**Kick-off: folding quadcopter frame for crop spraying**

Small growers and local drone builders want a frame that they can equip themselves. We will sell a folding four-rotor spraying frame, bare: no motors, controller, tank or battery. Plan for 500 a year.

**Flight and load**
- 5 kg of liquid (the full tank weighs 6 kg) and a 4 kg battery. Take-off mass is up to 16 kg, and full thrust is twice that weight.
- The frame itself: 3.5 kg at most.
- 24-inch propellers, with at least 50 mm between their tips.

**Handling**
- Folded, it fits a box of 600 x 600 x 600 mm.
- One person folds it without tools, loose parts or unplugging a motor.
- Folded arms stay put with 0.7 kg motors fitted and the frame on its side. They stand a 100 N push at the motor against the end of their travel.
- A damaged arm is changed in the field with hand keys, with the landing gear left on.

**Surroundings**
- Rough field landings, spray drift, fertiliser and wash-down. The electronics and motor cables stay sheltered.

**What it must fit**
- Motor mounts that clamp a round 30 mm tube, 25 mm to each side of the rotor's axis. Motors run at 2,500 to 5,500 rpm.
- A tank with four 10 mm thick ears for M5, 304 x 146 mm apart. It reaches 170 mm below the ears.
- A 12-cell battery, 44.4 V, held by 25 mm straps. It gives about 45 A in hover and 120 A at full thrust, and must be impossible to connect reversed.
- A flight controller with M3 holes 30.5 mm square, 120 g with its mount.

**Money and shop**
Factory cost aim: 450 euros. We are a small machining shop. No single forming or moulding tool may cost more than 3,000 euros, and our dust extraction isn't safe for conductive dust.

The designer's answer:

**What the thrust does**

Twice 16 kg over four motors is 2 × 16 × 9.81 / 4 = 78 N an arm. That upward pull sizes the arms, their joints and the centre.

The propellers are 610 mm across. With 50 mm between tips, neighbouring rotors must stand 660 mm apart, so 467 mm from the middle. I put them at 487 mm. That spaces them 689 mm and leaves 79 mm. The arm tubes run 30 mm further, to 517 mm, so that the motor mount has its full grip.

**Folding into 600 mm**

An arm can fold down or sideways. Folded down from arms 438 mm up, a motor would hang little more than 200 mm above the ground, and its 305 mm blades would strike it unless they were parked level. I fold sideways on an upright pin, which keeps the propellers level; thrust then bends the joint across the pin.

The joint plane is 263 mm from the middle. A 90 degree fold isn't enough: the pin lies 195 mm from the frame's centre line, and the 254 mm of arm beyond it would add 180 mm, which makes the frame more than 750 mm wide. At 130 degrees, all four turning the same way, the arms fit in 489 mm. The landing gear then sets the footprint.

**A joint that holds 17.5 N m and lets cables through**

At the joint plane, thrust gives 78 N × 224 mm = 17.5 N m. An over-centre catch opposite the pin would pull on one side only, and the pin would have to hold the other. I use a union nut instead. The inner half carries M40 x 1.5, and a sleeve captive on the outer half draws a flange against it all round. Nine millimetres of thread is six turns. The sleeve then slides back, 36 mm in all, until it meets two screw heads.

I estimate that 5 N m by hand on greased, anodised thread gives about 1.1 kN. Acting 19 mm from the rim, that resists 21 N m of heeling. A weaker hand, with 4 N m on a plain 45 mm sleeve, would hold only 17 N m. The sleeve therefore has a grip 54 mm across, on which the same hand gives about 4 × 54 / 45 = 4.8 N m and holds 20. The grip is 8 mm wide and sits at the outer end only, because the mouth clears the folded joint by about 1 mm. The margin is thin and needs a test.

A 9 mm tongue in a 9.1 mm fork takes twist off the pin. The pin sits 12.5 mm to one side, which leaves a D-shaped passage 26 x 19.5 mm for the motor cables, so they stay plugged in while the arm folds.

A folded arm must carry its motor: 0.7 × 9.81 × 0.224 = 1.5 N m, plus about 0.1 for the arm. A 6 x 20 coiled spring pin, pressed through ears and tongue, drags with an estimated 2 N m, so I leave out a second catch unless the test calls for one. For the 100 N push, the tongue's flat back lands on a sloped floor about 9 mm from the pin: 22 N m / 9 mm is about 2.5 kN, which the floor and the pin each carry.

Joint halves and sleeves are turned from 6061, and the halves then milled. At 2,000 of each a year that needs no special tooling.

**Tubes and plates without conductive dust**

Carbon-epoxy is the obvious material for tubes and plates, but we can't saw or rout it safely, and it costs more. I take phenolic laminate for the plates, struts and skids. Stubs and arm tubes would be far too soft in it, so they are carbon, bought cut, drilled and roughened for glue. Wet carbon corrodes aluminium that it touches, so glue fills the whole gap in the bonded joints, and at the clamps the anodising keeps the two apart. A 30 x 27 mm tube has a section modulus of 912 mm³. The worst place is the outer clamp's face, 321 mm from the rotor: 25 N m / 912 mm³ = 27 MPa. Even tripled at the edge of a screw hole, that is far below the several hundred MPa that carbon tubes carry. The arm's stiffness is another matter, and I return to it below.

**The centre**

A hub milled from one block would waste most of a 300 mm billet. Two routed 2.5 mm plates, 40 mm apart, take its place, with eight slit aluminium clamps between them. Each arm's stub sits in two clamps, 62 mm apart. They react with 487 N at the outer one and 409 N at the inner. What stress and give this causes in the plates still has to be worked out; any give there makes the arms ring lower. Four turned spacers hold the plates apart elsewhere.

A locating screw from above clocks each stub so that its pin stands upright. One bolt from above closes each clamp. With the canopy off, an arm therefore leaves by three screws.

**Keeping the bay dry**

Injection moulds for a 300 mm shell would break the tooling limit. Both halves are vacuum-formed ABS, 2 mm thick with 3 degrees of draft, and trimmed. Formed edges vary, so a sponge T-seal fills the 1 mm seam and laps both walls inside. A foam ring seals each arm's opening.

The legs need large holes in the lower shell. I make the lower plate the bay's floor: it follows the shell's outline and seals to the wall with sponge tape. Water below it drains through the leg openings.

**Legs around a tank**

The lower plate ends 142 mm from the middle, yet the tank's bolts stand 152 mm out. Upright legs would run through the tank. Four struts lean out 16.5 degrees instead, from 129 mm at the plate to skids 494 mm apart. They stand 146 mm apart along the skid, in line with the tank's ears.

Standing at 16 kg, each leg takes 39 N. At the mouth of its socket that is 39 N × 107 mm = 4.2 N m, or 11 MPa in a 20 x 17 mm tube.

Milled clamps on the struts carry the 3 mm battery plate on pivoting hangers, 218 mm above the floor. An M5 bolt at each corner takes the tank's ear in an 11.8 mm gap between two nuts. The ears rest 200 mm up, so a 170 mm tank clears the ground by about 30 mm. Foam cushions keep the aluminium tees between struts and skids 8 mm off the ground.

**Current and electronics**

Two 8 AWG leads (8.4 mm²) carry 45 A at 5.4 A/mm²; 120 A is for bursts. They end in a socket and a pin, which can't be swapped. Glands grip them in the lower plate, and they feed a board with outlets for the motor controllers, pump and flight controller. The pump and flight controller outlets are fused.

The flight controller sits on a small deck on four bought damper balls of 0.6 N/mm: 120 g rings at about 23 Hz, under the rotors' lowest 42 Hz. Board and deck lift out through a 104 x 164 mm opening in the upper plate.

**Putting it together**

Arms are finished first, as units: joint, sleeve, bonded tubes, bung, collar. The lower plate gets its glands, board, deck and clamps, then the upper plate goes on and the arms slide in until their collars meet the outer clamps. The lower shell follows, then the leg sockets, whose screws are reached through holes in the upper plate. Struts, skids and battery plate come next, and the canopy last, on four screws.

**Check against the memo**

- Load and thrust: the carbon tubes' stress is low, 27 MPa against several hundred; the centre plates' isn't known yet; the locked joint is to be tested, at an estimated 20 N m against 17.5. Stiffness is missed. In laminate, at 7 GPa, the outer tube would bend 1.2 mm and the stub's give between its clamps would add 1.8 mm at the motor. With a 0.7 kg motor the arm would then ring at about 30 Hz at best, below the rotors' speed, and the frame wouldn't be fit to fly. The carbon stubs and arm tubes are about nine times stiffer. They bend 3.0 / 9 = 0.33 mm, but the aluminium collar and joint bend about 0.25 mm too, which gives 30 × √(3.0 / 0.58) = 68 Hz at best. I don't consider that fit to fly either, as it lies among the rotors' speeds. Walls twice as thick would reach only about 80 Hz, still within the rotors' 42 to 92 Hz. Wider arms, still 30 mm at the motor, therefore have to be worked out, which adds weight, and a run through all speeds with balanced propellers then has to show them steady.
- Frame mass: not assured. It is estimated at 3.1 to 3.5 kg against 3.5, as modelled, which may leave nothing for wider carbon arms, catches, cable sheaths and a stiffer battery plate; to be weighed with them, and lightened elsewhere if that passes 3.5.
- Take-off mass: missed with 0.7 kg motors. Full tank, battery and four such motors make 12.8 kg, so with the frame it is 15.9 to 16.3 kg. Propellers, controllers and that added weight take it past 16. With motors that heavy, the buyer must fill less than 5 kg. I therefore ask whether lighter motors can be prescribed, or take-off mass and loads may rise.
- Propeller gap: met, 79 mm.
- Folded size: met, 526 x 528 x 510 mm for the bare frame. Rigid 610 mm propellers would stick out of the box, so the buyer has to fit folding ones.
- Folding without tools, loose parts or unplugging: met, if the buyer leaves about 30 mm of slack in the motor cables, because the joint opens on the side away from its pin.
- Folded arms staying put: to be tested with the cable sheaths fitted; 2 N m estimated against 1.6 and the pull of a stretched sheath.
- 100 N against the stop: to be tested.
- Arm change: met, with four canopy screws, three arm screws and two hand keys.
- Rough landings: to be tested.
- Shelter from spray and washing: missed, as a folded joint bares the cables and opens the stub, which leads into the bay. Each arm needs a soft rubber sheath round its cables through the joint, sealed to stub and tube and long enough to stretch by the 30 mm that the joint opens; its shape and seals have to be worked out. The arm tube's outer end would stay open until a motor mount closes it, so a rubber bung fills it, and the buyer pierces its 1 mm skin for the cables. The other seals are to be tested, and so is the anodising where it meets carbon. All outer pieces need a trial in fertiliser.
- Motor mount, tank, straps and controller: met in size. The 30 mm tube runs 30 mm past the rotor's axis against 25, the tank's bolts stand 304 x 146 mm apart, the slots are 28 mm long for 25 mm straps, and the deck's M3 holes are 30.5 mm square.
- Battery: current to be tested for heating; reversed connection prevented.
- Tool limit and dust: the shells' forming tools and the skid caps' mould are not costed, and need quotes against 3,000 euros each; the dust limit is met, as no carbon is cut or sanded here.
- Cost: not costed, and to be worked out against 450 euros. Formed shells, routed plates, sawn tubes and repeated fittings serve it; the carbon arms add to it.

Other trade-offs: the sleeve has no second catch, so it must be checked before flight. Shaken loose, it lets an arm fold in flight. A safe lock is therefore missed until a sprung catch is worked out, which must hold the sleeve at whatever angle the hand leaves it. The motors' supply has no fuse, as is usual in multicopters, because one that blows in flight brings the aircraft down. A short circuit there can start a fire, so the board's live pads are coated on both sides with 2 mm of electronics silicone, once the leads are soldered. The risk stays open where the motor cables flex in the joint: the sheaths must also keep them from chafing, which repeated folding has to show. The battery plate sags about 9 mm if all 4 kg rests at its middle, and could then touch a tank that is as high as its ears. At full thrust it sags twice as far, so it must be made thicker or ribbed.

The model that follows doesn't have the wider arms, the sleeves' catches, the cable sheaths and the stiffer battery plate yet. Its release waits for these, for the centre plates' sums and the costing, for the answer on take-off mass, and for the tests.

design.py (build123d, millimetres) builds the pieces and their assembly, and ends with product, the parts list, where each made piece names the folder of its shop programs. Its other words: bodies: what moves as one, the first standing still; joins: how the copies of a body hold; joints: a tree, each at 0 in the pose drawn; after: joints that move first; holds_by: the pair that keeps a setting, or hand, or load; stops: copies that meet at the end of a range; cables: drawn only; order: each copy with the way it comes from, and how far; show: about six seconds of the product at work; carries: the load of its use; yearly: how many are made in a year; spec: the ratings, loads, sizes and flows of such a product; turn: leaves its place by turning; drives: what moves each axis; tools: tool points with their payload. Part 1 of 2:

FILE: design.py
"""Folding quadcopter frame for crop spraying, sold bare: the buyer adds motors, controller, tank and battery."""

import functools
import math

from build123d import *


ALUMINIUM = "aluminium 6061-T6"
LAMINATE = "phenolic laminate"
CARBON_EPOXY = "carbon fibre epoxy"  # bought cut, drilled and roughened for glue: its dust is conductive
CLEAR = {3: 3.2, 4: 4.3, 5: 5.5}  # clearance holes by screw size
PITCH = {3: 0.5, 4: 0.7, 5: 0.8}
EDGE = 0.5  # chamfer on ends and mouths
CORNER_R = 3.2  # inside corners of the milled fittings
SLIT = 1.5  # of the pinch clamps
BOND = 0.3
PINCH = 0.1  # and slit seats so much

# Centre plates; x and y from the middle of the frame
PLATE_T = 2.5
BAY = 40  # between the plates
PLATE_X, PLATE_Y, PLATE_CORNER, PLATE_R = 140, 136, 170, 8  # the upper plate's half sizes, and its corner faces' distance
PLATE_INSET = 6  # the lower plate follows the shell's outline, so far inside it
OPENING_X, OPENING_Y, OPENING_BEVEL = 52, 82, 10  # power board and deck lift out through it
ACCESS_D = 8  # over the leg sockets' screws
SPACER_D, SPACER_THREAD, SPACER_DRILLED = 7, 8, 11
SPACERS = [(100, 0), (0, 122), (-100, 0), (0, -122)]
CLAMP_W, CLAMP_T, CLAMP_BOLT = 48, 8, 19  # slit root clamps
CLAMP_THREAD, CLAMP_DRILLED = 9, 12
CLAMP_AT = (100, 162)  # along the arm

# Arms; distances along the arm from the middle of the frame
ARM_ANGLES = [45 + 90 * k for k in range(4)]
TUBE_D, TUBE_WALL = 30, 1.5
TUBE_SEAT, CLAMP_SEAT = TUBE_D + BOND, TUBE_D + PINCH
ARM_TUBE_L, STUB_L = 241, 156
HINGE_AT = 263
COLLAR_D, COLLAR_NECK, COLLAR_RIM, COLLAR_ROUND = 49, 33, 3.5, 2.5
COLLAR_GAP = 0.6  # to the formed shell
COLLAR_SEAL_D, COLLAR_SEAL_L = 39, 8  # a foam ring on the neck, squeezed by a third in the shell's opening
BUSH_D, BUSH_RIM, BUSH_L, BUSH_BORE, BUSH_MOUTH = 29.5, 2, 10, 22, 1.5  # guards the wires from the stub's end and its locating screw
BUSH_SPIGOT, BUSH_GROOVE_D, BUSH_GROOVE_W = TUBE_D - 2 * TUBE_WALL - BOND, 24.6, 3.6
BUNG_D, BUNG_L, BUNG_BORE, BUNG_SKIN = TUBE_D - 2 * TUBE_WALL + 0.4, 8, 18, 1  # squeezed into the arm tube's free end

# Folding joint; x from the plane in which its halves meet, y toward the side that the arm folds to
FOLDED = 130  # degrees: the folded arms lie within the skids' footprint
BARREL_D, BARREL_END, BARREL_FLOOR, BARREL_SCREW = 35, -77, -13, -54
THREAD_D, THREAD_PITCH, THREAD_FROM, THREAD_TO = 40, 1.5, -19, -10  # M40 x 1.5, 6g in 6H when anodised; thread and lip are greased
NOSE_D = 38
PIN_D, PIN_L, PIN_OFFSET, PIN_SEAT = 6, 20, 12.5, 8  # upright coiled spring pin; its grip in the tongue drags with about 2 N m
PIN_WALL, PIN_TAPER, PIN_TIGHT = 1.5, (1, 0.3), 0.04
KNUCKLE_R = 6
KNUCKLE_ROOM = KNUCKLE_R + 0.3
BACK = PIN_OFFSET + KNUCKLE_R  # a flat on both halves: the tongue's stop face, and room for the sleeve beside the thread
SLOPE = FOLDED - 90  # of the fork's floor, on which the folded tongue's back lies flat
STOP_FROM = 6  # the floor bears only from so far beyond the pin
FORK_W, TONGUE_W, TONGUE_LEAD = 9.1, 9, 1
FACE_END = PIN_OFFSET - KNUCKLE_ROOM  # where the outer half's face gives way to the ears
PASSAGE_D, PASSAGE_EDGE, PASSAGE_ARC = 26, 1, 210  # for the motor's wires; chamfered at both ends, at the face over that arc
FLANGE_T = 12
SOCKET_D, SOCKET_END = 34, 59
SOCKET_FLOOR = 13  # leaves a thick root under the tongue
SLEEVE_D, SLEEVE_MOUTH, SLEEVE_END, SLEEVE_EDGE, SLEEVE_BAND = 45, THREAD_FROM, 17, 1, 4
GRIP_D, GRIP_FROM = 54, SLEEVE_END - 8  # for the hand; at the outer end only, as the mouth just clears the folded joint
RELIEF_BORE, GUIDE_BORE, LIP_BORE, GUIDE_FROM = THREAD_D + 0.5, NOSE_D + 0.15, SOCKET_D + 0.15, -7.5
RING_CORD, RING_AT = 1.5, (FLANGE_T + SLEEVE_END) / 2  # an O-ring in the lip rides on the socket, and brakes the sleeve over all its travel
GROOVE_D, GROOVE_W = 36.5, 2  # squeezes it by a sixth
SLEEVE_TRAVEL = 36
BUTTON_HEAD = {3: (5.7, 1.65, 2)}  # ISO 7380: across, high, key
STOP_SCREW = SLEEVE_END + SLEEVE_TRAVEL + BUTTON_HEAD[3][0] / 2  # two opposite heads stop the sleeve squarely
THREAD_L = THREAD_TO - THREAD_FROM
UNSCREWED = THREAD_L / THREAD_PITCH * 360

# Shell; heights from the seam, which lies at the arms' axes
WALL, DRAFT, SHELL_ROUND = 2, 3, 8
SEAM = 1  # between the two rims, filled by a white seal
SEAL_T, SEAL_SET_BACK, SEAL_WEB, SEAL_LAP = 1.6, 0.3, 2, 5  # its stem lies between the rims, its web laps both walls inside
FLOOR_SEAL = 4  # sponge tape on the wall, round the lower plate: shuts the bay off from the leg openings, which drain the shell
SHELL_HOLE = 3.6  # for M3, with room to set the shells
SHELL_SIDE, SIDE_FLAT, SIDE_END = 148, 55, 145  # half width in the middle, to where it holds, and at the corners
SHELL_FRONT, SHELL_LOBE, SHELL_CORNER = 143, 150, 181
LANE_HALF, LANE_SLANT, LANE_FLANK = 62, 15, 12
ROOF = [(0, 68, 68, 72, 46), (80, 56.5, 65, 60.5, 35), (160, 18, 57, 23, 8)]  # y, lane's height and half width, shoulder's crest and edge
ROOF_HALF = 152
SHELL_POST_L = 25
SHELL_DEPTH = BAY / 2 + PLATE_T + SHELL_POST_L + WALL
SHELL_POSTS = [(sx * 112, sy * 38) for sx in (1, -1) for sy in (1, -1)]
ARM_HOLE_D = 37
PORT_D, PORT_Z = 11, -31
LEG_HOLE_X, LEG_HOLE_W, LEG_HOLE_TOP, LEG_HOLE_R, LEG_HOLE_ROUND = 98, 28, -25, 5, 3
BRACKET_T, BRACKET_L, BRACKET_BASE, BRACKET_FLANGE, BRACKET_BEND = 1.5, 66, 19, 14.5, 1.5
BRACKET_PITCH, BRACKET_HOLE, FLANGE_HOLE, CLINCH_HOLE = 50, 11.5, 9.5, 4.2
BRACKET_X = SHELL_SIDE - WALL - BAY / 2 * math.tan(math.radians(DRAFT))

# Landing gear; lengths along the strut from the skid's axis
LEAN = 16.5
SIN, COS, TAN = (f(math.radians(LEAN)) for f in (math.sin, math.cos, math.tan))
STRUT_D, STRUT_WALL, STRUT_L, STRUT_Y = 20, 1.5, 393, 73
STRUT_SEAT = STRUT_D + PINCH
SKID_D, SKID_WALL, SKID_L, SKID_X = 12, 1.5, 520, 247
CUSHION_D, CUSHION_L, CUSHION_FROM, CUSHION_BORE = 32, 100, 148, 11
CAP_D, CAP_L, CAP_ROUND, CAP_BORE = 20, 16, 3, 11.6
CAP_DEPTH = SKID_L / 2 - CUSHION_FROM - CUSHION_L
TEE_D, TEE_FLOOR, TEE_TOP, TEE_BOLT = 24, 14, 36, 24
TEE_FOOT_R, TEE_WAIST, TEE_BLEND = 8, 10, 4  # the foot is round about the skid, and stays clear of the ground when the foam gives
TEE_SKID_SEAT, TEE_STRUT_SEAT = SKID_D + BOND, STRUT_D + BOND
RING_D = 25  # outside of leg socket and plate clamp
LEG_FLOOR, LEG_END, LEG_FOOT, LEG_FOOT_UNDER = -10, -40, -27, -2  # leg socket, from the plate's underside
EAR_END, EAR_W, EAR_TOP, EAR_ROOT, EAR_SCREW = 21, 11, -26, 6.2, (17.5, -33)
SLIT_SAW, SLIT_REACH = 40, 7
LEG_SCREWS = [(x, y) for x in (-21, 4) for y in (-6.5, 6.5)]
LEG_L = TEE_FLOOR + STRUT_L - LEG_FLOOR
LEG_TOP_X = SKID_X - LEG_L * SIN
SKID_Z = CUSHION_D / 2
LOWER_PLATE_Z = SKID_Z + LEG_L * COS
ARM_Z = LOWER_PLATE_Z + PLATE_T + BAY / 2

# Battery plate and its clamps
PLATE_CLAMP_AT, PLATE_CLAMP_H, PINCH_W, PINCH_X, PINCH_PITCH = 220, 15, 9, 17, 7
LUG_W, LUG_END, PIVOT = 6, -23, (-18.5, 3)
HANGER_W, HANGER_T, HANGER_L = 14, 8, 14
CLEVIS_W, CLEVIS_DEPTH, CLEVIS_R = LUG_W + 0.1, 7.5, 2.1  # the hanger forks round the lug, on an M4 bolt in double shear
PIVOT_X = SKID_X + PIVOT[0] * COS - (PLATE_CLAMP_AT + PIVOT[1]) * SIN
PIVOT_Z = SKID_Z + PIVOT[0] * SIN + (PLATE_CLAMP_AT + PIVOT[1]) * COS
TRAY_L, TRAY_W, TRAY_T, TRAY_R = 334, 168, 3, 3
TRAY_Z = PIVOT_Z - HANGER_T / 2 - TRAY_T
NOTCH_W, NOTCH_DEPTH, NOTCH_R = 10, 5.5, 2.2  # room for the clamps' lugs
SLOT_W, SLOT_L = 5, 28
SLOTS = [(x, y) for y in (-47, 47) for x in (-80, -4.5, 4.5, 80)]
TANK_BOLTS = [(sx * (PIVOT_X - HANGER_L), sy * STRUT_Y) for sx in (1, -1) for sy in (1, -1)]
TANK_BOLT_L, TANK_EAR = 40, 18  # room for the tank's ear under the plate; the bolt passes right through the lower nut's nylon ring

# Equipment deck and power board
DECK_W, DECK_R, DECK_Y, DECK_PITCH, CONTROLLER_PITCH, DECK_SLOT_X = 76, 8, 38, 56, 30.5, 30
DAMPER_D, DAMPER_H, DAMPER_WALL, DAMPER_NECK, DAMPER_RIM, DAMPER_LIP = 16, 15, 1.2, 7, 10, 1.5  # hollow balls, 0.6 N/mm each: 120 g on four ring at 23 Hz
BOARD_L, BOARD_W, BOARD_T, BOARD_R, BOARD_Y, BOARD_MARGIN, BOARD_POST_L = 92, 66, 1.6, 4, -44, 5, 10
BOARD_HOLES = [(sx * (BOARD_L / 2 - BOARD_MARGIN), sy * (BOARD_W / 2 - BOARD_MARGIN)) for sx in (1, -1) for sy in (1, -1)]
BOARD_Z = ARM_Z - BAY / 2 + BOARD_POST_L
LEAD_D, LEAD_HOLE, LEAD_BEND = 6.3, 4.8, 20  # 8 AWG silicone wire
LEAD_PADS = [(22, -25), (2, -25)]  # plus and minus, on the board
GLANDS = [(64, -103), (82, -121)]
GLAND_HOLE, GROMMET_HOLE = 12.2, 12.2
PUMP_WAY = (-70, -35)  # the pump's lead leaves the bay here, and the shell by the leg opening beside it
PUMP_NECK, PUMP_BORE, PUMP_RIM_D, PUMP_RIM_T, PUMP_SKIN = 16, 12, 21, 2, 0.8  # a blind grommet; its bore passes an XT30 plug
PUMP_HOLE = PUMP_NECK + 0.2
PLUG_D, PLUG_L, CONTACT_D, CONTACT_L = 7.5, 22, 5.5, 10
PLUGS = [(118, -108, 227), (122, -99, 213)]  # where the leads end

UP = (Align.CENTER, Align.CENTER, Align.MIN)
DOWN = (Align.CENTER, Align.CENTER, Align.MAX)


def facing(at, way):
    """The place whose z axis points that way."""
    return Plane(at, z_dir=way).location


def swung(angle, x, y):
    """A point of the plan, turned about the middle of the frame."""
    place = Vector(x, y).rotate(Axis.Z, angle)
    return place.X, place.Y


SLIT_BOLTS, BACK_SCREWS = ([swung(a, r, s * CLAMP_BOLT) for a in ARM_ANGLES for r in CLAMP_AT] for s in (1, -1))  # on each clamp's slit side, and opposite
CLAMP_BOLTS = SLIT_BOLTS + BACK_SCREWS
LOCATING_SCREWS = [swung(a, CLAMP_AT[0], 0) for a in ARM_ANGLES]  # each enters its stub, and keeps the hinge pin upright
SOCKET_BOLTS = [swung(a, LEG_TOP_X + x, s * STRUT_Y + y) for a in (0, 180) for s in (-1, 1) for x, y in LEG_SCREWS]
BRACKET_BOLTS = [swung(a, BRACKET_X - BRACKET_HOLE, s * BRACKET_PITCH / 2) for a in (0, 180) for s in (1, -1)]
BOARD_POSTS = [(x, BOARD_Y + y) for x, y in BOARD_HOLES]
DECK_HOLES = [(sx * DECK_PITCH / 2, sy * DECK_PITCH / 2) for sx in (1, -1) for sy in (1, -1)]
DECK_MOUNTS = [(x, DECK_Y + y) for x, y in DECK_HOLES]
CONTROLLER_HOLES = [(sx * CONTROLLER_PITCH / 2, sy * CONTROLLER_PITCH / 2) for sx in (1, -1) for sy in (1, -1)]
FLANGE_PLACES = [Rot(0, -DRAFT, 0) * Pos(0, s * BRACKET_PITCH / 2, -FLANGE_HOLE) * Rot(0, 90, 0) for s in (1, -1)]
BRACKET_PLACES = [Rot(0, 0, a) * Pos(BRACKET_X, 0, BAY / 2) for a in (0, 180)]
CANOPY_SCREWS = [bracket * hole * Pos(0, 0, WALL) for bracket in BRACKET_PLACES for hole in FLANGE_PLACES]


# ---------------------------------------------------------------- shell


def shell_plan(inset):
    """The outline at the seam: a corner face for each arm, and a lane sunk into front and back."""
    corner = SHELL_CORNER * math.sqrt(2)
    quarter = [(SHELL_SIDE, SIDE_FLAT, 300), (SIDE_END, corner - SIDE_END, 16), (corner - SHELL_LOBE, SHELL_LOBE, 24), (LANE_HALF + LANE_SLANT, SHELL_LOBE, 20), (LANE_HALF, SHELL_FRONT, 12)]
    half = quarter + [(-x, y, r) for x, y, r in reversed(quarter)]
    corners = half + [(-x, -y, r) for x, y, r in half]
    with BuildSketch() as plan:
        with BuildLine():
            FilletPolyline(*[c[:2] for c in corners], radius=[c[2] for c in corners], close=True)
        make_face()
        if inset:
            offset(amount=-inset)
    return plan.sketch


def roof_section(y, lane, half, crest, edge, inset):
    """Across the canopy: the flat lane, its flank, and the shoulder that falls to the side."""
    with BuildSketch(Plane.XZ.offset(-y)) as section:
        with BuildLine():
            flat = Line((0, lane), (half, lane))
            foot = TangentArc(flat @ 1, (half + LANE_FLANK / 2, (lane + crest) / 2), tangent=(1, 0))
            brow = TangentArc(foot @ 1, (half + LANE_FLANK, crest), tangent=foot % 1)
            shoulder = TangentArc(brow @ 1, (ROOF_HALF, edge), tangent=(1, 0))
            Polyline(shoulder @ 1, (ROOF_HALF, -SHELL_DEPTH), (0, -SHELL_DEPTH))
            mirror(about=Plane.YZ)
        make_face()
        if inset:
            slope = 2 * (ROOF[0][1] - lane) / abs(y) if y else 0  # of the roof, from back to front
            offset(amount=-inset * math.hypot(1, slope))
    return section.sketch


@functools.cache
def canopy_body(inset):
    plan = shell_plan(inset)
    sections = [roof_section(-y, *row, inset) for y, *row in ROOF[:0:-1]] + [roof_section(*row, inset) for row in ROOF]
    with BuildPart() as body:
        extrude(plan, amount=ROOF[0][3] + SHELL_ROUND, taper=DRAFT)
        loft(sections, mode=Mode.INTERSECT)
        roof = {e for f in body.faces() if f.normal_at().Z > 0.5 for e in f.edges()}
        walls = {e for f in body.faces() if abs(f.normal_at().Z) < 0.5 for e in f.edges()}
        fillet(body.edges().filter_by(lambda e: e in roof and e in walls), SHELL_ROUND - inset)
    return body.part


@functools.cache
def lower_shell_body(inset):
    plan = shell_plan(inset)
    with BuildPart() as body:
        extrude(plan, amount=SHELL_DEPTH - inset, dir=(0, 0, -1), taper=DRAFT)
        fillet(body.faces().sort_by(Axis.Z)[0].edges(), SHELL_ROUND - inset)
    return body.part


def arm_openings():
    with BuildPart() as openings:
        with PolarLocations(SHELL_CORNER, len(ARM_ANGLES), ARM_ANGLES[0]):
            Cylinder(ARM_HOLE_D / 2, 6 * WALL, rotation=(0, 90, 0))
    return openings.part


def leg_openings():
    with BuildPart() as openings:
        with BuildSketch(Plane.XY.offset(LEG_HOLE_TOP)):
            length = SHELL_SIDE + 2 * LEG_HOLE_R - LEG_HOLE_X
            with GridLocations(2 * LEG_HOLE_X + length, 2 * STRUT_Y, 2, 2):
                RectangleRounded(length, LEG_HOLE_W, LEG_HOLE_R)
        extrude(amount=-SHELL_DEPTH)
        fillet(openings.edges().group_by(Axis.Z)[-1], LEG_HOLE_ROUND)
    return openings.part


def make_canopy():
    outside, inside, openings = canopy_body(0), canopy_body(WALL), arm_openings()
    with BuildPart() as canopy:
        add(outside)
        add(inside, mode=Mode.SUBTRACT)
        split(bisect_by=Plane.XY.offset(SEAM), keep=Keep.TOP)
        add(openings, mode=Mode.SUBTRACT)
        with Locations(*CANOPY_SCREWS):
            Cylinder(SHELL_HOLE / 2, 4 * WALL, mode=Mode.SUBTRACT)
    return canopy.part


def make_lower_shell():
    outside, inside, arms, legs = lower_shell_body(0), lower_shell_body(WALL), arm_openings(), leg_openings()
    with BuildPart() as shell:
        add(outside)
        add(inside, mode=Mode.SUBTRACT)
        add(arms, mode=Mode.SUBTRACT)
        add(legs, mode=Mode.SUBTRACT)
        with Locations((0, -SHELL_FRONT, PORT_Z)):
            Cylinder(PORT_D / 2, 6 * WALL, rotation=(90, 0, 0), mode=Mode.SUBTRACT)
        with BuildSketch():
            with Locations(*SHELL_POSTS):
                Circle(SHELL_HOLE / 2)
            with Locations(*GLANDS):
                Circle(GROMMET_HOLE / 2)
        extrude(amount=-2 * SHELL_DEPTH, mode=Mode.SUBTRACT)
    return shell.part


@functools.cache
def seam_seals():
    """The T-section as it lies along the rim, in four lengths between the arms."""
    web, stem, inside, openings = shell_plan(WALL), shell_plan(SEAL_SET_BACK), shell_plan(WALL + SEAL_WEB), arm_openings()
    with BuildPart() as seals:
        for up in (1, -1):
            extrude(web, amount=SEAL_LAP, dir=(0, 0, up), taper=DRAFT)
        extrude(stem, amount=SEAL_T)
        extrude(inside, amount=SEAL_LAP, both=True, mode=Mode.SUBTRACT)
        add(openings, mode=Mode.SUBTRACT)
    return seals.solids()


def make_seam_seal(toward):
    length = seam_seals().sort_by(toward)[-1]
    with BuildPart() as seal:
        add(length)
    return seal.part


def make_floor_seal():
    wall, inside, depth = shell_plan(WALL), shell_plan(WALL + FLOOR_SEAL), BAY / 2 + PLATE_T
    with BuildPart() as seal:
        extrude(wall, amount=depth, dir=(0, 0, -1), taper=DRAFT)
        extrude(inside, amount=depth, dir=(0, 0, -1), taper=DRAFT, mode=Mode.SUBTRACT)
        split(bisect_by=Plane.XY.offset(FLOOR_SEAL - depth), keep=Keep.BOTTOM)
    return seal.part


def make_canopy_bracket():
    """Hangs under the upper plate; its flange lies against the canopy's wall. The origin is its outer corner."""
    tip = Vector(0, -BRACKET_FLANGE).rotate(Axis.Z, DRAFT)
    back = Vector(-BRACKET_T, 0).rotate(Axis.Z, DRAFT)
    inner = (-BRACKET_T * math.tan(math.radians(90 - DRAFT) / 2), -BRACKET_T)
    with BuildPart() as bracket:
        with BuildSketch(Plane.XZ):
            with BuildLine():
                FilletPolyline((-BRACKET_BASE, 0), (0, 0), tip, radius=BRACKET_BEND + BRACKET_T)
                FilletPolyline((-BRACKET_BASE, -BRACKET_T), inner, tip + back, radius=BRACKET_BEND)
                Line(tip, tip + back)
                Line((-BRACKET_BASE, 0), (-BRACKET_BASE, -BRACKET_T))
            make_face()
        extrude(amount=BRACKET_L / 2, both=True)
        with Locations(*FLANGE_PLACES, *[Pos(-BRACKET_HOLE, s * BRACKET_PITCH / 2) for s in (1, -1)]):
            Cylinder(CLINCH_HOLE / 2, 3 * BRACKET_T, mode=Mode.SUBTRACT)
    return bracket.part


# ---------------------------------------------------------------- plates

LOWER_PLATE_HOLES = {CLEAR[3]: CLAMP_BOLTS + SPACERS + SHELL_POSTS + BOARD_POSTS, CLEAR[4]: SOCKET_BOLTS, DAMPER_NECK: DECK_MOUNTS, GLAND_HOLE: GLANDS, PUMP_HOLE: [PUMP_WAY]}
UPPER_PLATE_HOLES = {CLEAR[3]: CLAMP_BOLTS + LOCATING_SCREWS + SPACERS + BRACKET_BOLTS, ACCESS_D: SOCKET_BOLTS}
DECK_PLATE_HOLES = {CLEAR[3]: CONTROLLER_HOLES, DAMPER_NECK: DECK_HOLES}
TRAY_HOLES = {CLEAR[5]: TANK_BOLTS}


def octagon(x, y, diagonal):
    """Half sizes x and y, with the corners cut off where x + y reaches the diagonal."""
    half = [(x, diagonal - x), (diagonal - y, y), (y - diagonal, y), (-x, diagonal - x)]
    with BuildSketch() as outline:
        Polygon(*half, *[(-u, -v) for u, v in half], align=None)
        fillet(outline.vertices(), PLATE_R)
    return outline.sketch


def plate_outline():
    return octagon(PLATE_X, PLATE_Y, PLATE_CORNER * math.sqrt(2))


def access_opening():
    return octagon(OPENING_X, OPENING_Y, OPENING_X + OPENING_Y - OPENING_BEVEL)


def strap_slots(places):
    with BuildSketch() as slots:
        with Locations(*places):
            SlotOverall(SLOT_L, SLOT_W, rotation=90)
    return slots.sketch


def deck_outline():
    with BuildSketch() as outline:
        RectangleRounded(DECK_W, DECK_W, DECK_R)
    return outline.sketch


def deck_slots():
    return strap_slots([(-DECK_SLOT_X, 0), (DECK_SLOT_X, 0)])


def tray_outline():
    with BuildSketch() as outline:
        RectangleRounded(TRAY_L, TRAY_W, TRAY_R)
        with GridLocations(TRAY_L, 2 * STRUT_Y, 2, 2):
            RectangleRounded(2 * NOTCH_DEPTH, NOTCH_W, NOTCH_R, mode=Mode.SUBTRACT)
    return outline.sketch


def routed(outline, thickness, holes, windows=None):
    with BuildPart() as plate:
        with BuildSketch():
            add(outline)
            if windows:
                add(windows, mode=Mode.SUBTRACT)
        extrude(amount=thickness)
        for d, places in holes.items():
            with Locations(*places):
                Hole(d / 2)
    return plate.part


def make_lower_plate():
    return routed(shell_plan(PLATE_INSET), PLATE_T, LOWER_PLATE_HOLES)


def make_upper_plate():
    return routed(plate_outline(), PLATE_T, UPPER_PLATE_HOLES, access_opening())


def make_equipment_deck():
    return routed(deck_outline(), PLATE_T, DECK_PLATE_HOLES, deck_slots())


def make_battery_plate():
    return routed(tray_outline(), TRAY_T, TRAY_HOLES, strap_slots(SLOTS))


def make_power_board():
    with BuildPart() as board:
        with BuildSketch():
            RectangleRounded(BOARD_L, BOARD_W, BOARD_R)
        extrude(amount=BOARD_T)
        with Locations(*BOARD_HOLES):
            Hole(CLEAR[3] / 2)
        with Locations(*LEAD_PADS):
            Hole(LEAD_HOLE / 2)
    return board.part


def make_root_clamp():
    """Stands between the plates, screwed to both; the arm slides in along x, and one bolt from above draws the slit shut."""
    with BuildPart() as clamp:
        Box(CLAMP_T, CLAMP_W, BAY)
        with Locations(Plane.YZ.offset(CLAMP_T / 2)):
            CounterSinkHole(CLAMP_SEAT / 2, CLAMP_SEAT / 2 + EDGE, counter_sink_angle=90)
        Box(CLAMP_T, CLAMP_W, SLIT, align=(Align.CENTER, Align.MIN, Align.CENTER), mode=Mode.SUBTRACT)
        with Locations((0, CLAMP_BOLT)):
            Cylinder(CLEAR[3] / 2, BAY, align=UP, mode=Mode.SUBTRACT)
            Cylinder(3 / 2, BAY, align=DOWN, mode=Mode.SUBTRACT)  # M3
        with Locations(*[facing((0, -CLAMP_BOLT, s * BAY / 2), (0, 0, s)) for s in (1, -1)]):
            Cylinder(3 / 2, CLAMP_THREAD, align=DOWN, mode=Mode.SUBTRACT)  # M3
            Cylinder((3 - PITCH[3]) / 2, CLAMP_DRILLED, align=DOWN, mode=Mode.SUBTRACT)
        Cylinder(3 / 2, BAY, align=UP, mode=Mode.SUBTRACT)  # M3, for the locating screw
    return clamp.part


# Turned outlines are rows of (place along the axis, diameter); a third figure rounds that corner.

SPACER_OUTSIDE = [(0, SPACER_D - 2 * EDGE), (EDGE, SPACER_D), (BAY - EDGE, SPACER_D), (BAY, SPACER_D - 2 * EDGE)]


def lathe_section(outside, inside):
    """Half of the section, with the axis along x."""
    rows = outside + inside[::-1]
    with BuildSketch() as section:
        Polygon(*[(x, d / 2) for x, d, *_ in rows], align=None)
        for x, d, radius in (row for row in rows if len(row) == 3):
            fillet(section.vertices().sort_by_distance((x, d / 2, 0))[0], radius)
    return section.sketch


def upright(section):
    """The same section, with its axis along z."""
    return Plane(origin=(0, 0, 0), x_dir=(0, 0, 1), z_dir=(0, 1, 0)) * section


def make_plate_spacer():
    section = upright(lathe_section(SPACER_OUTSIDE, [(0, 0), (BAY, 0)]))
    with BuildPart() as spacer:
        revolve(section, Axis.Z)
        with Locations(Rot(180, 0, 0), Pos(0, 0, BAY)):
            Cylinder(3 / 2, SPACER_THREAD, align=DOWN, mode=Mode.SUBTRACT)  # M3
            Cylinder((3 - PITCH[3]) / 2, SPACER_DRILLED, align=DOWN, mode=Mode.SUBTRACT)
    return spacer.part


# ---------------------------------------------------------------- arms

PIN_HOLE = 3.1  # in the tubes, for an M3 screw
STUB_FROM = HINGE_AT + BARREL_FLOOR - STUB_L
STUB_HOLES = [(CLAMP_AT[0] - STUB_FROM, (0, 0, 1)), (HINGE_AT + BARREL_SCREW - STUB_FROM, (0, 0, -1))]  # along the tube, and the way it faces
STOP_WAYS = [(0, 1, 0), (0, -1, 0)]
ARM_TUBE_HOLES = [(STOP_SCREW - SOCKET_FLOOR, side) for side in STOP_WAYS]

COLLAR_FROM = CLAMP_AT[1] + CLAMP_T / 2  # the arm is pushed in until its collar meets the outer clamp
COLLAR_BACK = SHELL_CORNER + COLLAR_GAP - COLLAR_FROM
COLLAR_L = HINGE_AT + BARREL_END - COLLAR_FROM
COLLAR_OUTSIDE = [(0, COLLAR_NECK - 2 * EDGE), (EDGE, COLLAR_NECK), (COLLAR_BACK, COLLAR_NECK), (COLLAR_BACK, COLLAR_D), (COLLAR_BACK + COLLAR_RIM, COLLAR_D, COLLAR_ROUND), (COLLAR_L, BARREL_D)]
COLLAR_INSIDE = [(0, TUBE_SEAT), (COLLAR_L - EDGE, TUBE_SEAT), (COLLAR_L, TUBE_SEAT + 2 * EDGE)]

BUSH_GROOVE = [STUB_HOLES[0][0] + s * BUSH_GROOVE_W / 2 for s in (-1, 1)]  # the locating screw ends in it
BUSH_OUTSIDE = [(-BUSH_RIM, BUSH_D - 2 * EDGE), (EDGE - BUSH_RIM, BUSH_D), (0, BUSH_D), (0, BUSH_SPIGOT), (BUSH_GROOVE[0], BUSH_SPIGOT), *[(x, BUSH_GROOVE_D) for x in BUSH_GROOVE],
                (BUSH_GROOVE[1], BUSH_SPIGOT), (BUSH_L - EDGE, BUSH_SPIGOT), (BUSH_L, BUSH_SPIGOT - 2 * EDGE)]
BUSH_INSIDE = [(-BUSH_RIM, BUSH_BORE + 2 * BUSH_MOUTH), (BUSH_MOUTH - BUSH_RIM, BUSH_BORE), (BUSH_L - EDGE, BUSH_BORE), (BUSH_L, BUSH_BORE + 2 * EDGE)]

THREAD_LEAD = (THREAD_D - NOSE_D) / 2
INNER_BARREL = [(BARREL_END, BARREL_D - 2 * EDGE), (BARREL_END + EDGE, BARREL_D), (THREAD_FROM, BARREL_D), (THREAD_FROM, NOSE_D), (THREAD_FROM + THREAD_LEAD, THREAD_D)]
INNER_NOSE = [(THREAD_TO - THREAD_LEAD, THREAD_D), (THREAD_TO, NOSE_D), (KNUCKLE_R, NOSE_D)]
INNER_INSIDE = [(BARREL_END, TUBE_SEAT + 2 * EDGE), (BARREL_END + EDGE, TUBE_SEAT), (BARREL_FLOOR, TUBE_SEAT), (BARREL_FLOOR, 0), (KNUCKLE_R, 0)]

OUTER_OUTSIDE = [(-KNUCKLE_R, NOSE_D), (FLANGE_T - EDGE, NOSE_D), (FLANGE_T, NOSE_D - 2 * EDGE), (FLANGE_T, SOCKET_D), (SOCKET_END - EDGE, SOCKET_D), (SOCKET_END, SOCKET_D - 2 * EDGE)]
OUTER_INSIDE = [(-KNUCKLE_R, 0), (SOCKET_FLOOR, 0), (SOCKET_FLOOR, TUBE_SEAT), (SOCKET_END - EDGE, TUBE_SEAT), (SOCKET_END, TUBE_SEAT + 2 * EDGE)]
FORK_FLOOR = Pos(0, PIN_OFFSET) * Rot(0, 0, SLOPE) * Pos(-KNUCKLE_R, 0)  # x points out of the floor, y along it away from the pin
EAR_FLOOR = Pos(0, PIN_OFFSET) * Rot(0, 0, -SLOPE) * Pos(KNUCKLE_ROOM, 0)  # x points into it

NUT_MINOR = THREAD_D - THREAD_PITCH
GROOVE = [RING_AT + s * GROOVE_W / 2 for s in (-1, 1)]
SLEEVE_OUTSIDE = [(SLEEVE_MOUTH, SLEEVE_D - 2 * SLEEVE_EDGE), (SLEEVE_MOUTH + SLEEVE_EDGE, SLEEVE_D), (GRIP_FROM, SLEEVE_D), (GRIP_FROM, GRIP_D - 2 * SLEEVE_EDGE), (GRIP_FROM + SLEEVE_EDGE, GRIP_D), (SLEEVE_END - SLEEVE_EDGE, GRIP_D), (SLEEVE_END, GRIP_D - 2 * SLEEVE_EDGE)]
SLEEVE_NUT = [(SLEEVE_MOUTH, RELIEF_BORE), (SLEEVE_MOUTH + (RELIEF_BORE - THREAD_D) / 2, THREAD_D), (THREAD_TO, THREAD_D), (THREAD_TO, RELIEF_BORE), (GUIDE_FROM, RELIEF_BORE)]
SLEEVE_GUIDE = [(GUIDE_FROM, NUT_MINOR), (GUIDE_FROM + EDGE, GUIDE_BORE), (FLANGE_T, GUIDE_BORE), (FLANGE_T, LIP_BORE + 2 * EDGE), (FLANGE_T + EDGE, LIP_BORE)]  # the lip's chamfer clears the radius at the flange's root
SLEEVE_LIP = [(GROOVE[0], LIP_BORE), *[(x, GROOVE_D) for x in GROOVE], (GROOVE[1], LIP_BORE), (SLEEVE_END, LIP_BORE)]


def arm_tube(length, holes):
    """Along x, with holes through one wall."""
    with BuildPart() as tube:
        with BuildSketch(Plane.YZ):
            Circle(TUBE_D / 2)
            Circle(TUBE_D / 2 - TUBE_WALL, mode=Mode.SUBTRACT)
        extrude(amount=length)
        with Locations(*[facing((x, 0, 0), side) for x, side in holes]):
            Cylinder(PIN_HOLE / 2, TUBE_D, align=UP, mode=Mode.SUBTRACT)
    return tube.part


def make_arm_tube():
    return arm_tube(ARM_TUBE_L, ARM_TUBE_HOLES)  # its free end is the seat for a 30 mm motor clamp


def make_root_stub():
    return arm_tube(STUB_L, STUB_HOLES)


def make_root_collar():
    section = lathe_section(COLLAR_OUTSIDE, COLLAR_INSIDE)
    with BuildPart() as collar:
        revolve(section, Axis.X)
    return collar.part


def make_collar_seal():
    with BuildPart() as seal:
        Cylinder(COLLAR_SEAL_D / 2, COLLAR_SEAL_L, align=UP)
        Hole(COLLAR_NECK / 2)
    return seal.part


def make_wire_bush():
    section = lathe_section(BUSH_OUTSIDE, BUSH_INSIDE)
    with BuildPart() as bush:
        revolve(section, Axis.X)
    return bush.part


def wire_passage():
    """Seen along the arm: round, with a flat beside the hinge that runs on into the knuckles' round."""
    with BuildSketch() as passage:
        Circle(PASSAGE_D / 2)
        with Locations((PIN_OFFSET - KNUCKLE_R, 0)):
            Rectangle(NOSE_D, NOSE_D, align=(Align.MIN, Align.CENTER), mode=Mode.SUBTRACT)
        fillet(passage.vertices().group_by(Axis.X)[-1], CORNER_R)
    return passage.sketch


def passage_mouth():
    """The chamfer at either half's face: a groove along the passage's edge, which runs out before the knuckles."""
    r, size, start = PASSAGE_D / 2 - PASSAGE_EDGE, 2 * PASSAGE_EDGE, 180 - PASSAGE_ARC / 2
    with BuildPart() as mouth:
        for angle, axis, arc in ((start, Axis.X, PASSAGE_ARC), (start, None, -180), (-start, None, 180)):
            plane = Plane.XY.rotated((angle, 0, 0))
            with BuildSketch(plane):
                Polygon((-size, r), (size, r), (0, r + size), align=None)
            revolve(axis=axis or Axis(plane.y_dir * r, (1, 0, 0)), revolution_arc=arc)
    return mouth.part


def make_inner_joint_half():
    section, passage, mouth = lathe_section(INNER_BARREL + INNER_NOSE, INNER_INSIDE), wire_passage(), passage_mouth()
    with BuildPart() as half:
        revolve(section, Axis.X)
        with BuildSketch():  # the face, the ears that stand on it, and the flat behind them
            Rectangle(NOSE_D, 2 * NOSE_D, align=(Align.MIN, Align.CENTER))
            with Locations((0, BACK)):
                Rectangle(2 * NOSE_D, NOSE_D, align=(Align.CENTER, Align.MIN))
            with Locations((0, PIN_OFFSET)):
                Circle(KNUCKLE_R, mode=Mode.SUBTRACT)
        extrude(amount=NOSE_D, both=True, mode=Mode.SUBTRACT)
        with BuildSketch(Plane.YZ):
            add(passage)
        extrude(amount=BARREL_FLOOR, mode=Mode.SUBTRACT)
        chamfer(half.faces().filter_by(Axis.X).filter_by(lambda f: abs(f.center().X - BARREL_FLOOR) < 0.01)[0].inner_wires()[0].edges(), PASSAGE_EDGE)
        add(mouth, mode=Mode.SUBTRACT)
        with BuildSketch(Plane(FORK_FLOOR * Plane.YZ.location)):  # the fork, down to the stop
            with Locations((-PIN_OFFSET, 0)):
                Rectangle(NOSE_D, FORK_W, align=(Align.MIN, Align.CENTER))
        extrude(amount=NOSE_D, mode=Mode.SUBTRACT)
        with BuildSketch(Plane(FORK_FLOOR * Plane.YZ.location)):  # room for the tongue's round end
            with Locations((STOP_FROM, 0)):
                RectangleRounded(STOP_FROM + PIN_OFFSET, FORK_W, CORNER_R, align=(Align.MAX, Align.CENTER))
        extrude(amount=KNUCKLE_R - KNUCKLE_ROOM, mode=Mode.SUBTRACT)
        with Locations(*[facing((0, PIN_OFFSET, s * PIN_L / 2), (0, 0, s)) for s in (1, -1)]):  # the lower seat takes the press's anvil, which stops the pin
            Cylinder(PIN_SEAT / 2, NOSE_D, align=UP, mode=Mode.SUBTRACT)
        with Locations((0, PIN_OFFSET)):
            Hole(PIN_D / 2)
        with Locations((BARREL_SCREW, 0, 0)):
            Cylinder(3 / 2, BARREL_D, align=DOWN, mode=Mode.SUBTRACT)  # M3
    return half.part


def make_outer_joint_half():
    section, passage, mouth = lathe_section(OUTER_OUTSIDE, OUTER_INSIDE), wire_passage(), passage_mouth()
    with BuildPart() as half:
        revolve(section, Axis.X)
        with BuildSketch():  # the face, the tongue's round end, and its flat back
            Rectangle(NOSE_D, 2 * NOSE_D, align=(Align.MAX, Align.CENTER))
            with Locations((0, BACK)):
                Rectangle(2 * NOSE_D, NOSE_D, align=(Align.CENTER, Align.MIN))
            with Locations((0, PIN_OFFSET)):
                Circle(KNUCKLE_R, mode=Mode.SUBTRACT)
        extrude(amount=NOSE_D, both=True, mode=Mode.SUBTRACT)
        with BuildSketch(Plane.XY.offset(TONGUE_W / 2), Plane.XY.offset(-TONGUE_W / 2 - NOSE_D)):  # room for the ears, and for the nose when folded
            with Locations((KNUCKLE_ROOM, FACE_END)):
                Rectangle(NOSE_D, NOSE_D, align=(Align.MAX, Align.MIN))
            with Locations(EAR_FLOOR):
                Rectangle(KNUCKLE_ROOM, NOSE_D, align=(Align.MAX, Align.MIN))
        extrude(amount=NOSE_D, mode=Mode.SUBTRACT)
        with BuildSketch(Plane.YZ):
            add(passage)
        extrude(amount=SOCKET_FLOOR, mode=Mode.SUBTRACT)
        chamfer(half.faces().filter_by(Axis.X).filter_by(lambda f: abs(f.center().X - SOCKET_FLOOR) < 0.01)[0].inner_wires()[0].edges(), PASSAGE_EDGE)
        add(mouth, mode=Mode.SUBTRACT)
        with BuildSketch(Plane.XZ):  # the tongue's lead-in
            with Locations((-KNUCKLE_R, TONGUE_W / 2), (-KNUCKLE_R, -TONGUE_W / 2)):
                RegularPolygon(TONGUE_LEAD, 4)
        extrude(amount=-NOSE_D, mode=Mode.SUBTRACT)
        with Locations((0, PIN_OFFSET)):
            Hole(PIN_D / 2)
        with Locations(*[facing((STOP_SCREW, 0, 0), side) for side in STOP_WAYS]):
            Cylinder(3 / 2, SOCKET_D, align=UP, mode=Mode.SUBTRACT)  # M3
    return half.part


def make_lock_sleeve():
    """A union nut with a wider, knurled grip at its outer end: the lip draws the outer half's flange against the inner half, and the bore splints both."""
    section = lathe_section(SLEEVE_OUTSIDE, SLEEVE_NUT + SLEEVE_GUIDE + SLEEVE_LIP)
    with BuildPart() as sleeve:
        revolve(section, Axis.X)
    return sleeve.part


# ---------------------------------------------------------------- landing gear: z up the strut, x outward

TEE_OUTSIDE = [(-TEE_FOOT_R, TEE_D), (TEE_TOP - 1, TEE_D), (TEE_TOP, TEE_D - 2)]
TEE_INSIDE = [(-TEE_FOOT_R, 0), (TEE_FLOOR, 0), (TEE_FLOOR, TEE_STRUT_SEAT), (TEE_TOP - EDGE, TEE_STRUT_SEAT), (TEE_TOP, TEE_STRUT_SEAT + 2 * EDGE)]
CAP_OUTSIDE = [(0, CAP_D), (CAP_L, CAP_D, CAP_ROUND), (CAP_L, 0)]
CAP_INSIDE = [(0, CAP_BORE), (CAP_DEPTH, CAP_BORE), (CAP_DEPTH, 0)]


def eared_ring(ear_w, root, lug_w=0):
    """Seen along the strut: a ring with a pinch ear outward, and a lug inward."""
    with BuildSketch() as ring:
        Circle(RING_D / 2)
        Rectangle(EAR_END, ear_w, align=(Align.MIN, Align.CENTER))
        if lug_w:
            Rectangle(-LUG_END, lug_w, align=(Align.MAX, Align.CENTER))
        fillet(ring.vertices().filter_by(lambda v: abs(v.Y) > 1 and abs(v.X) < RING_D / 2), root)
    return ring.sketch


def socket_foot():
    barrel = eared_ring(EAR_W, EAR_ROOT)
    with BuildSketch() as foot:
        Rectangle(-LEG_FOOT, RING_D, align=(Align.MAX, Align.CENTER))
        fillet(foot.vertices().group_by(Axis.X)[0], CORNER_R)
        add(barrel)
    return foot.sketch


def make_leg_socket():
    """The origin is where the strut's axis meets the lower plate."""
    barrel, foot, seat = eared_ring(EAR_W, EAR_ROOT), socket_foot(), Plane.XY.rotated((0, LEAN, 0))
    with BuildPart() as socket:
        with BuildSketch(Plane.XY.offset(LEG_END)):
            add(barrel)
        extrude(amount=LEG_FOOT_UNDER - LEG_END)
        with BuildSketch(Plane.XY.offset(LEG_FOOT_UNDER)):
            add(foot)
        extrude(amount=RING_D)
        split(bisect_by=seat, keep=Keep.BOTTOM)
        with BuildSketch(Plane.XZ):  # the ear ends beside the shell
            with Locations((RING_D / 2, EAR_TOP)):
                RectangleRounded(RING_D, -LEG_END, CORNER_R, align=Align.MIN)
        extrude(amount=RING_D, both=True, mode=Mode.SUBTRACT)
        with Locations(Pos(0, 0, LEG_END) * Rot(180, 0, 0)):
            CounterSinkHole(STRUT_SEAT / 2, STRUT_SEAT / 2 + EDGE, LEG_FLOOR - LEG_END, 90)
        with BuildSketch(Plane.XZ):
            x = SLIT_REACH + SLIT_SAW / 2
            with Locations((x, (EAR_TOP + LEG_END) / 2)):
                SlotCenterToCenter(EAR_TOP - LEG_END, SLIT_SAW, rotation=90)
        extrude(amount=SLIT / 2, both=True, mode=Mode.SUBTRACT)
        with Locations(facing((EAR_SCREW[0], 0, EAR_SCREW[1]), (0, -1, 0))):
            Cylinder(CLEAR[3] / 2, EAR_W, align=UP, mode=Mode.SUBTRACT)
            Cylinder(3 / 2, EAR_W, align=DOWN, mode=Mode.SUBTRACT)  # M3
        with BuildSketch(seat):  # M4
            with Locations(*LEG_SCREWS):
                Circle(4 / 2)
        extrude(amount=LEG_FLOOR - 2, mode=Mode.SUBTRACT)
    return socket.part


def make_strut():
    with BuildPart() as strut:
        Cylinder(STRUT_D / 2, STRUT_L, align=UP)
        Hole(STRUT_D / 2 - STRUT_WALL)
        with Locations((0, 0, TEE_BOLT - TEE_FLOOR)):
            Cylinder(CLEAR[3] / 2, 2 * STRUT_D, rotation=(90, 0, 0), mode=Mode.SUBTRACT)
    return strut.part


def make_skid_tee():
    section = upright(lathe_section(TEE_OUTSIDE, TEE_INSIDE))
    with BuildPart() as tee:
        revolve(section, Axis.Z)
        with BuildSketch(Plane.XZ):  # the foot's flanks, and its round underside
            with Locations((TEE_FOOT_R + TEE_D / 2, TEE_WAIST), (-TEE_FOOT_R - TEE_D / 2, TEE_WAIST)):
                RectangleRounded(TEE_D, TEE_D, TEE_BLEND, align=(Align.CENTER, Align.MAX))
            Rectangle(TEE_D, TEE_D, align=(Align.CENTER, Align.MAX))
            Circle(TEE_FOOT_R, mode=Mode.SUBTRACT)
        extrude(amount=TEE_D, both=True, mode=Mode.SUBTRACT)
        Cylinder(TEE_SKID_SEAT / 2, 2 * TEE_D, rotation=(90, 0, 0), mode=Mode.SUBTRACT)
        with Locations((0, 0, TEE_BOLT)):
            Cylinder(CLEAR[3] / 2, 2 * TEE_D, rotation=(90, 0, 0), mode=Mode.SUBTRACT)
    return tee.part


def make_skid():
    with BuildPart() as skid:
        with BuildSketch(Plane.XZ):
            Circle(SKID_D / 2)
            Circle(SKID_D / 2 - SKID_WALL, mode=Mode.SUBTRACT)
        extrude(amount=SKID_L / 2, both=True)
    return skid.part


def make_cushion():
    with BuildPart() as cushion:
        Cylinder(CUSHION_D / 2, CUSHION_L, align=UP)
        Hole(CUSHION_BORE / 2)
    return cushion.part


def make_skid_cap():
    section = upright(lathe_section(CAP_OUTSIDE, CAP_INSIDE))
    with BuildPart() as cap:
        revolve(section, Axis.Z)
    return cap.part


def make_plate_clamp():
    ring = eared_ring(PINCH_W, CORNER_R, LUG_W)
    with BuildPart() as clamp:
        extrude(ring, amount=PLATE_CLAMP_H / 2, both=True)
        with Locations((0, 0, PLATE_CLAMP_H / 2)):
            CounterSinkHole(STRUT_SEAT / 2, STRUT_SEAT / 2 + EDGE, counter_sink_angle=90)
        Box(RING_D, SLIT, PLATE_CLAMP_H, align=(Align.MIN, Align.CENTER, Align.CENTER), mode=Mode.SUBTRACT)
        with BuildSketch(Plane.XZ):
            with Locations((PINCH_X, PINCH_PITCH / 2), (PINCH_X, -PINCH_PITCH / 2)):
                Circle(CLEAR[3] / 2)
            with Locations(PIVOT):
                Circle(CLEAR[4] / 2)
        extrude(amount=RING_D, both=True, mode=Mode.SUBTRACT)
    return clamp.part


def hanger_outline():
    with BuildSketch() as outline:
        with Locations((HANGER_T / 2, 0)):
            Rectangle(HANGER_L + HANGER_T / 2, HANGER_W, align=(Align.MAX, Align.CENTER))
        with Locations((-HANGER_L, 0)):
            Circle(HANGER_W / 2)
        RectangleRounded(2 * CLEVIS_DEPTH, CLEVIS_W, CLEVIS_R, mode=Mode.SUBTRACT)
    return outline.sketch


def make_plate_hanger():
    """A level clevis; the origin lies on the bolt that holds it to the clamp's lug."""
    outline = hanger_outline()
    with BuildPart() as hanger:
        extrude(outline, amount=HANGER_T / 2, both=True)
        with BuildSketch(Plane.XZ):  # the cheeks' round ends, and the bolt's hole
            Rectangle(HANGER_T, 2 * HANGER_T, align=(Align.MIN, Align.CENTER))
            Circle(HANGER_T / 2, mode=Mode.SUBTRACT)
            Circle(CLEAR[4] / 2)
        extrude(amount=HANGER_W, both=True, mode=Mode.SUBTRACT)
        with Locations((-HANGER_L, 0)):
            Hole(CLEAR[5] / 2)
    return hanger.part


# ---------------------------------------------------------------- bought parts

CAP_HEAD = {3: (5.5, 3, 2.5), 4: (7, 4, 3)}  # ISO 4762: across, high, key
HEX_HEAD = {5: (8, 3.5)}  # ISO 4017, threaded up to the head: across flats, high
LOCK_NUT = {3: (5.5, 2.4, 4), 4: (7, 3.2, 5), 5: (8, 4.7, 6.2)}


@functools.cache
def make_screw(d, length, button=False):
    across, high, key = (BUTTON_HEAD if button else CAP_HEAD)[d]
    with BuildPart() as screw:
        Cylinder(across / 2, high, align=UP)
        fillet(screw.edges().sort_by(Axis.Z)[-1], (0.85 if button else 0.1) * high)
        Cylinder(d / 2, length, align=DOWN)
        chamfer(screw.edges().sort_by(Axis.Z)[0], 0.12 * d)
        with BuildSketch(Plane.XY.offset(high)):
            RegularPolygon(key / 2, 6, major_radius=False)
        extrude(amount=-0.55 * high, mode=Mode.SUBTRACT)
    return screw.part


def make_hexagon_bolt(d, length):
    flats, high = HEX_HEAD[d]
    with BuildPart() as bolt:
        with BuildSketch():
            RegularPolygon(flats / 2, 6, major_radius=False)
        extrude(amount=high)
        Cylinder(d / 2, length, align=DOWN)
        chamfer(bolt.edges().sort_by(Axis.Z)[0], 0.12 * d)
    return bolt.part


@functools.cache
def make_nut(d, flats, hexagon, high):
    with BuildPart() as nut:
        with BuildSketch():
            RegularPolygon(flats / 2, 6, major_radius=False)
        extrude(amount=hexagon)
        Cylinder(0.47 * flats, high, align=UP)
        Hole(d / 2)
    return nut.part


def make_hinge_pin():
    """Its coils are drawn as one wall, a little into the holes that they press on; free, it is 6.25 to 6.5 across."""
    with BuildPart() as pin:
        Cylinder((PIN_D + PIN_TIGHT) / 2, PIN_L, align=UP)
        chamfer(pin.edges().filter_by(GeomType.CIRCLE), *PIN_TAPER, reference=pin.faces().filter_by(GeomType.CYLINDER)[0])
        Hole(PIN_D / 2 - PIN_WALL)
    return pin.part


def make_o_ring():
    with BuildPart() as ring:
        Torus((SOCKET_D + RING_CORD) / 2, RING_CORD / 2)
    return ring.part


def make_clinch_nut():
    with BuildPart() as nut:
        Cylinder(6.3 / 2, 1.5, align=UP)
        Cylinder(CLINCH_HOLE / 2, 0.9, align=DOWN)
        Hole(3 / 2)
    return nut.part


def make_post(length):
    with BuildPart() as post:
        Cylinder(6 / 2, length, align=UP)
        chamfer(post.edges().filter_by(GeomType.CIRCLE), 0.2)
        Hole(3 / 2)
    return post.part

def make_damper():
    """A hollow ball between two plates, with a neck that buttons into each; its lower end is closed."""
    with BuildPart() as damper:
        with Locations((0, 0, DAMPER_H / 2)):
            Sphere(DAMPER_D / 2)
            Box(DAMPER_D, DAMPER_D, DAMPER_H, mode=Mode.INTERSECT)
            Cylinder(DAMPER_RIM / 2, DAMPER_H)
            Cylinder(DAMPER_NECK / 2, DAMPER_H + 2 * PLATE_T)
        with Locations(Pos(0, 0, DAMPER_H + PLATE_T), Pos(0, 0, -PLATE_T) * Rot(180, 0, 0)):
            Cone(DAMPER_RIM / 2, DAMPER_NECK / 2, DAMPER_LIP, align=UP)
        with Locations((0, 0, DAMPER_H / 2)):
            Sphere(DAMPER_D / 2 - DAMPER_WALL, mode=Mode.SUBTRACT)
            Cylinder(DAMPER_NECK / 2 - DAMPER_WALL, DAMPER_H, align=UP, mode=Mode.SUBTRACT)
    return damper.part


def make_gland():
    with BuildPart() as gland:
        with Locations((0, 0, 5.5)):
            Cylinder(16.8 / 2, 16.5, align=UP)
        fillet(gland.edges().sort_by(Axis.Z)[-1], 4)
        with Locations((0, 0, -8)):
            Cylinder(12 / 2, 14, align=UP)
        with BuildSketch():
            RegularPolygon(15 / 2, 6, major_radius=False)
        extrude(amount=3.5)
        Hole(LEAD_D / 2 + 0.1)
    return gland.part


def make_grommet():
    with BuildPart() as grommet:
        with Locations((0, 0, 1), (0, 0, -WALL - 1)):
            Cylinder(16 / 2, 2)
        fillet(grommet.edges(), 0.8)
        Cylinder(12 / 2, WALL, align=DOWN)
        Hole(8 / 2)
    return grommet.part


def make_pump_grommet():
    """Its skin keeps the bay shut until the buyer pierces it for the pump's lead."""
    with BuildPart() as grommet:
        with Locations((0, 0, PUMP_RIM_T / 2), (0, 0, -PLATE_T - PUMP_RIM_T / 2)):
            Cylinder(PUMP_RIM_D / 2, PUMP_RIM_T)
        fillet(grommet.edges(), 0.4 * PUMP_RIM_T)
        Cylinder(PUMP_NECK / 2, PLATE_T, align=DOWN)
        with Locations((0, 0, PUMP_RIM_T - PUMP_SKIN)):
            Cylinder(PUMP_BORE / 2, PLATE_T + 2 * PUMP_RIM_T, align=DOWN, mode=Mode.SUBTRACT)
    return grommet.part


def make_tube_bung():
    """Its skin keeps the arm tube shut until the buyer pierces it for the motor's cables. The origin is its outer face."""
    with BuildPart() as bung:
        Cylinder(BUNG_D / 2, BUNG_L, align=DOWN)
        with Locations((0, 0, -BUNG_SKIN)):
            Cylinder(BUNG_BORE / 2, BUNG_L, align=DOWN, mode=Mode.SUBTRACT)
    return bung.part


def make_plus_plug():
    with BuildPart() as plug:
        Cylinder(PLUG_D / 2, PLUG_L, align=DOWN)
        fillet(plug.edges().filter_by(GeomType.CIRCLE), 0.6)
        with Locations((0, 0, -PLUG_L)):
            Cylinder(CONTACT_D / 2, CONTACT_L + 1, align=UP, mode=Mode.SUBTRACT)
    return plug.part


def make_minus_plug():
    """A pin, where plus is a socket: the battery can't be plugged in reversed."""
    with BuildPart() as plug:
        Cylinder(PLUG_D / 2, PLUG_L - CONTACT_L, align=DOWN)
        fillet(plug.edges().filter_by(GeomType.CIRCLE), 0.6)
        Cylinder(CONTACT_D / 2, PLUG_L, align=DOWN)
        fillet(plug.edges().sort_by(Axis.Z)[0], 1.5)
    return plug.part


# ---------------------------------------------------------------- assembly

CENTRE = Pos(0, 0, ARM_Z)
ARMS = [CENTRE * Rot(0, 0, a) for a in ARM_ANGLES]
JOINTS = [arm * Pos(HINGE_AT, 0, 0) for arm in ARMS]
SIDES = [Rot(0, 0, a) * Pos(SKID_X, 0, SKID_Z) * Rot(0, -LEAN, 0) for a in (0, 180)]
LEGS = [(side * Pos(0, end * STRUT_Y, 0), end, front) for side, front in zip(SIDES, (-1, 1)) for end in (-1, 1)]  # with its end of the skid, and the way to the front
FLIP = Rot(180, 0, 0)
FLOOR_Z, UPPER_PLATE_Z = LOWER_PLATE_Z + PLATE_T, ARM_Z + BAY / 2
TOP_Z, SHELL_Z = UPPER_PLATE_Z + PLATE_T, ARM_Z - SHELL_DEPTH


def on(places, z):
    return [Pos(x, y, z) for x, y in places]


def under(places, z):
    return [place * FLIP for place in on(places, z)]


def across(x, y, z):
    """On a leg, at the face y: looking away from the strut, with a hexagon's corners up and down."""
    return Plane((x, y, z), x_dir=(0, 0, 1), z_dir=(0, y, 0)).location


if __name__ == "__main__":
    root_clamp, spacer, bracket = make_root_clamp(), make_plate_spacer(), make_canopy_bracket()
    stub, collar, inner, outer, sleeve, tube = make_root_stub(), make_root_collar(), make_inner_joint_half(), make_outer_joint_half(), make_lock_sleeve(), make_arm_tube()
    socket, strut, tee, skid, cushion, cap = make_leg_socket(), make_strut(), make_skid_tee(), make_skid(), make_cushion(), make_skid_cap()
    plate_clamp, hanger = make_plate_clamp(), make_plate_hanger()
    side_seal, end_seal, collar_seal, bush = make_seam_seal(Axis.X), make_seam_seal(Axis.Y), make_collar_seal(), make_wire_bush()
    pin, o_ring, clinch_nut, bung = make_hinge_pin(), make_o_ring(), make_clinch_nut(), make_tube_bung()
    shell_post, board_post, damper = make_post(SHELL_POST_L), make_post(BOARD_POST_L), make_damper()
    gland, gland_nut, grommet = make_gland(), make_nut(12, 18, 6, 6), make_grommet()
    tank_bolt, nut_3, nut_4, nut_5 = make_hexagon_bolt(5, TANK_BOLT_L), *[make_nut(d, *sizes) for d, sizes in LOCK_NUT.items()]
    tube_screw, short_screw, long_screw = make_screw(3, 4, True), make_screw(3, 6, True), make_screw(3, 8, True)
    assembly = Compound(children=[
        Pos(0, 0, LOWER_PLATE_Z) * make_lower_plate(),  # Lower plate-1
        Pos(0, 0, UPPER_PLATE_Z) * make_upper_plate(),  # Upper plate-1
        CENTRE * make_canopy(),  # Canopy-1
        CENTRE * make_lower_shell(),  # Lower shell-1
        *[CENTRE * Rot(0, 0, a) * side_seal for a in (0, 180)],  # Side seal
        *[CENTRE * Rot(0, 0, a) * end_seal for a in (0, 180)],  # End seal
        CENTRE * make_floor_seal(),  # Floor seal-1
        *[arm * Pos(r, 0, 0) * root_clamp for arm in ARMS for r in CLAMP_AT],  # Root clamp
        *[p * make_screw(3, 10, True) for p in under(CLAMP_BOLTS, LOWER_PLATE_Z) + on(BACK_SCREWS, TOP_Z)],  # Clamp screw
        *[p * make_screw(3, 30) for p in on(SLIT_BOLTS, TOP_Z)],  # Clamp bolt
        *[p * make_screw(3, 10, True) for p in on(LOCATING_SCREWS, TOP_Z)],  # Locating screw
        *[p * spacer for p in on(SPACERS, FLOOR_Z)],  # Plate spacer
        *[p * long_screw for p in under(SPACERS, LOWER_PLATE_Z) + on(SPACERS, TOP_Z)],  # Spacer screw
        *[CENTRE * p * bracket for p in BRACKET_PLACES],  # Canopy bracket
        *[p * clinch_nut for p in under(BRACKET_BOLTS, UPPER_PLATE_Z - BRACKET_T)],  # Clinch nut
        *[CENTRE * p * Pos(0, 0, -WALL - BRACKET_T) * FLIP * clinch_nut for p in CANOPY_SCREWS],  # Clinch nut
        *[p * short_screw for p in on(BRACKET_BOLTS, TOP_Z)],  # Bracket screw
        *[CENTRE * p * short_screw for p in CANOPY_SCREWS],  # Canopy screw
        *[p * shell_post for p in under(SHELL_POSTS, LOWER_PLATE_Z)],  # Shell post
        *[p * long_screw for p in on(SHELL_POSTS, FLOOR_Z) + under(SHELL_POSTS, SHELL_Z)],  # Shell screw
        Pos(0, BOARD_Y, BOARD_Z) * make_power_board(),  # Power board-1
        *[p * board_post for p in on(BOARD_POSTS, FLOOR_Z)],  # Board post
        *[p * short_screw for p in under(BOARD_POSTS, LOWER_PLATE_Z) + on(BOARD_POSTS, BOARD_Z + BOARD_T)],  # Board screw
        *[p * gland for p in under(GLANDS, LOWER_PLATE_Z)],  # Lead gland
        *[p * gland_nut for p in on(GLANDS, FLOOR_Z)],  # Gland nut
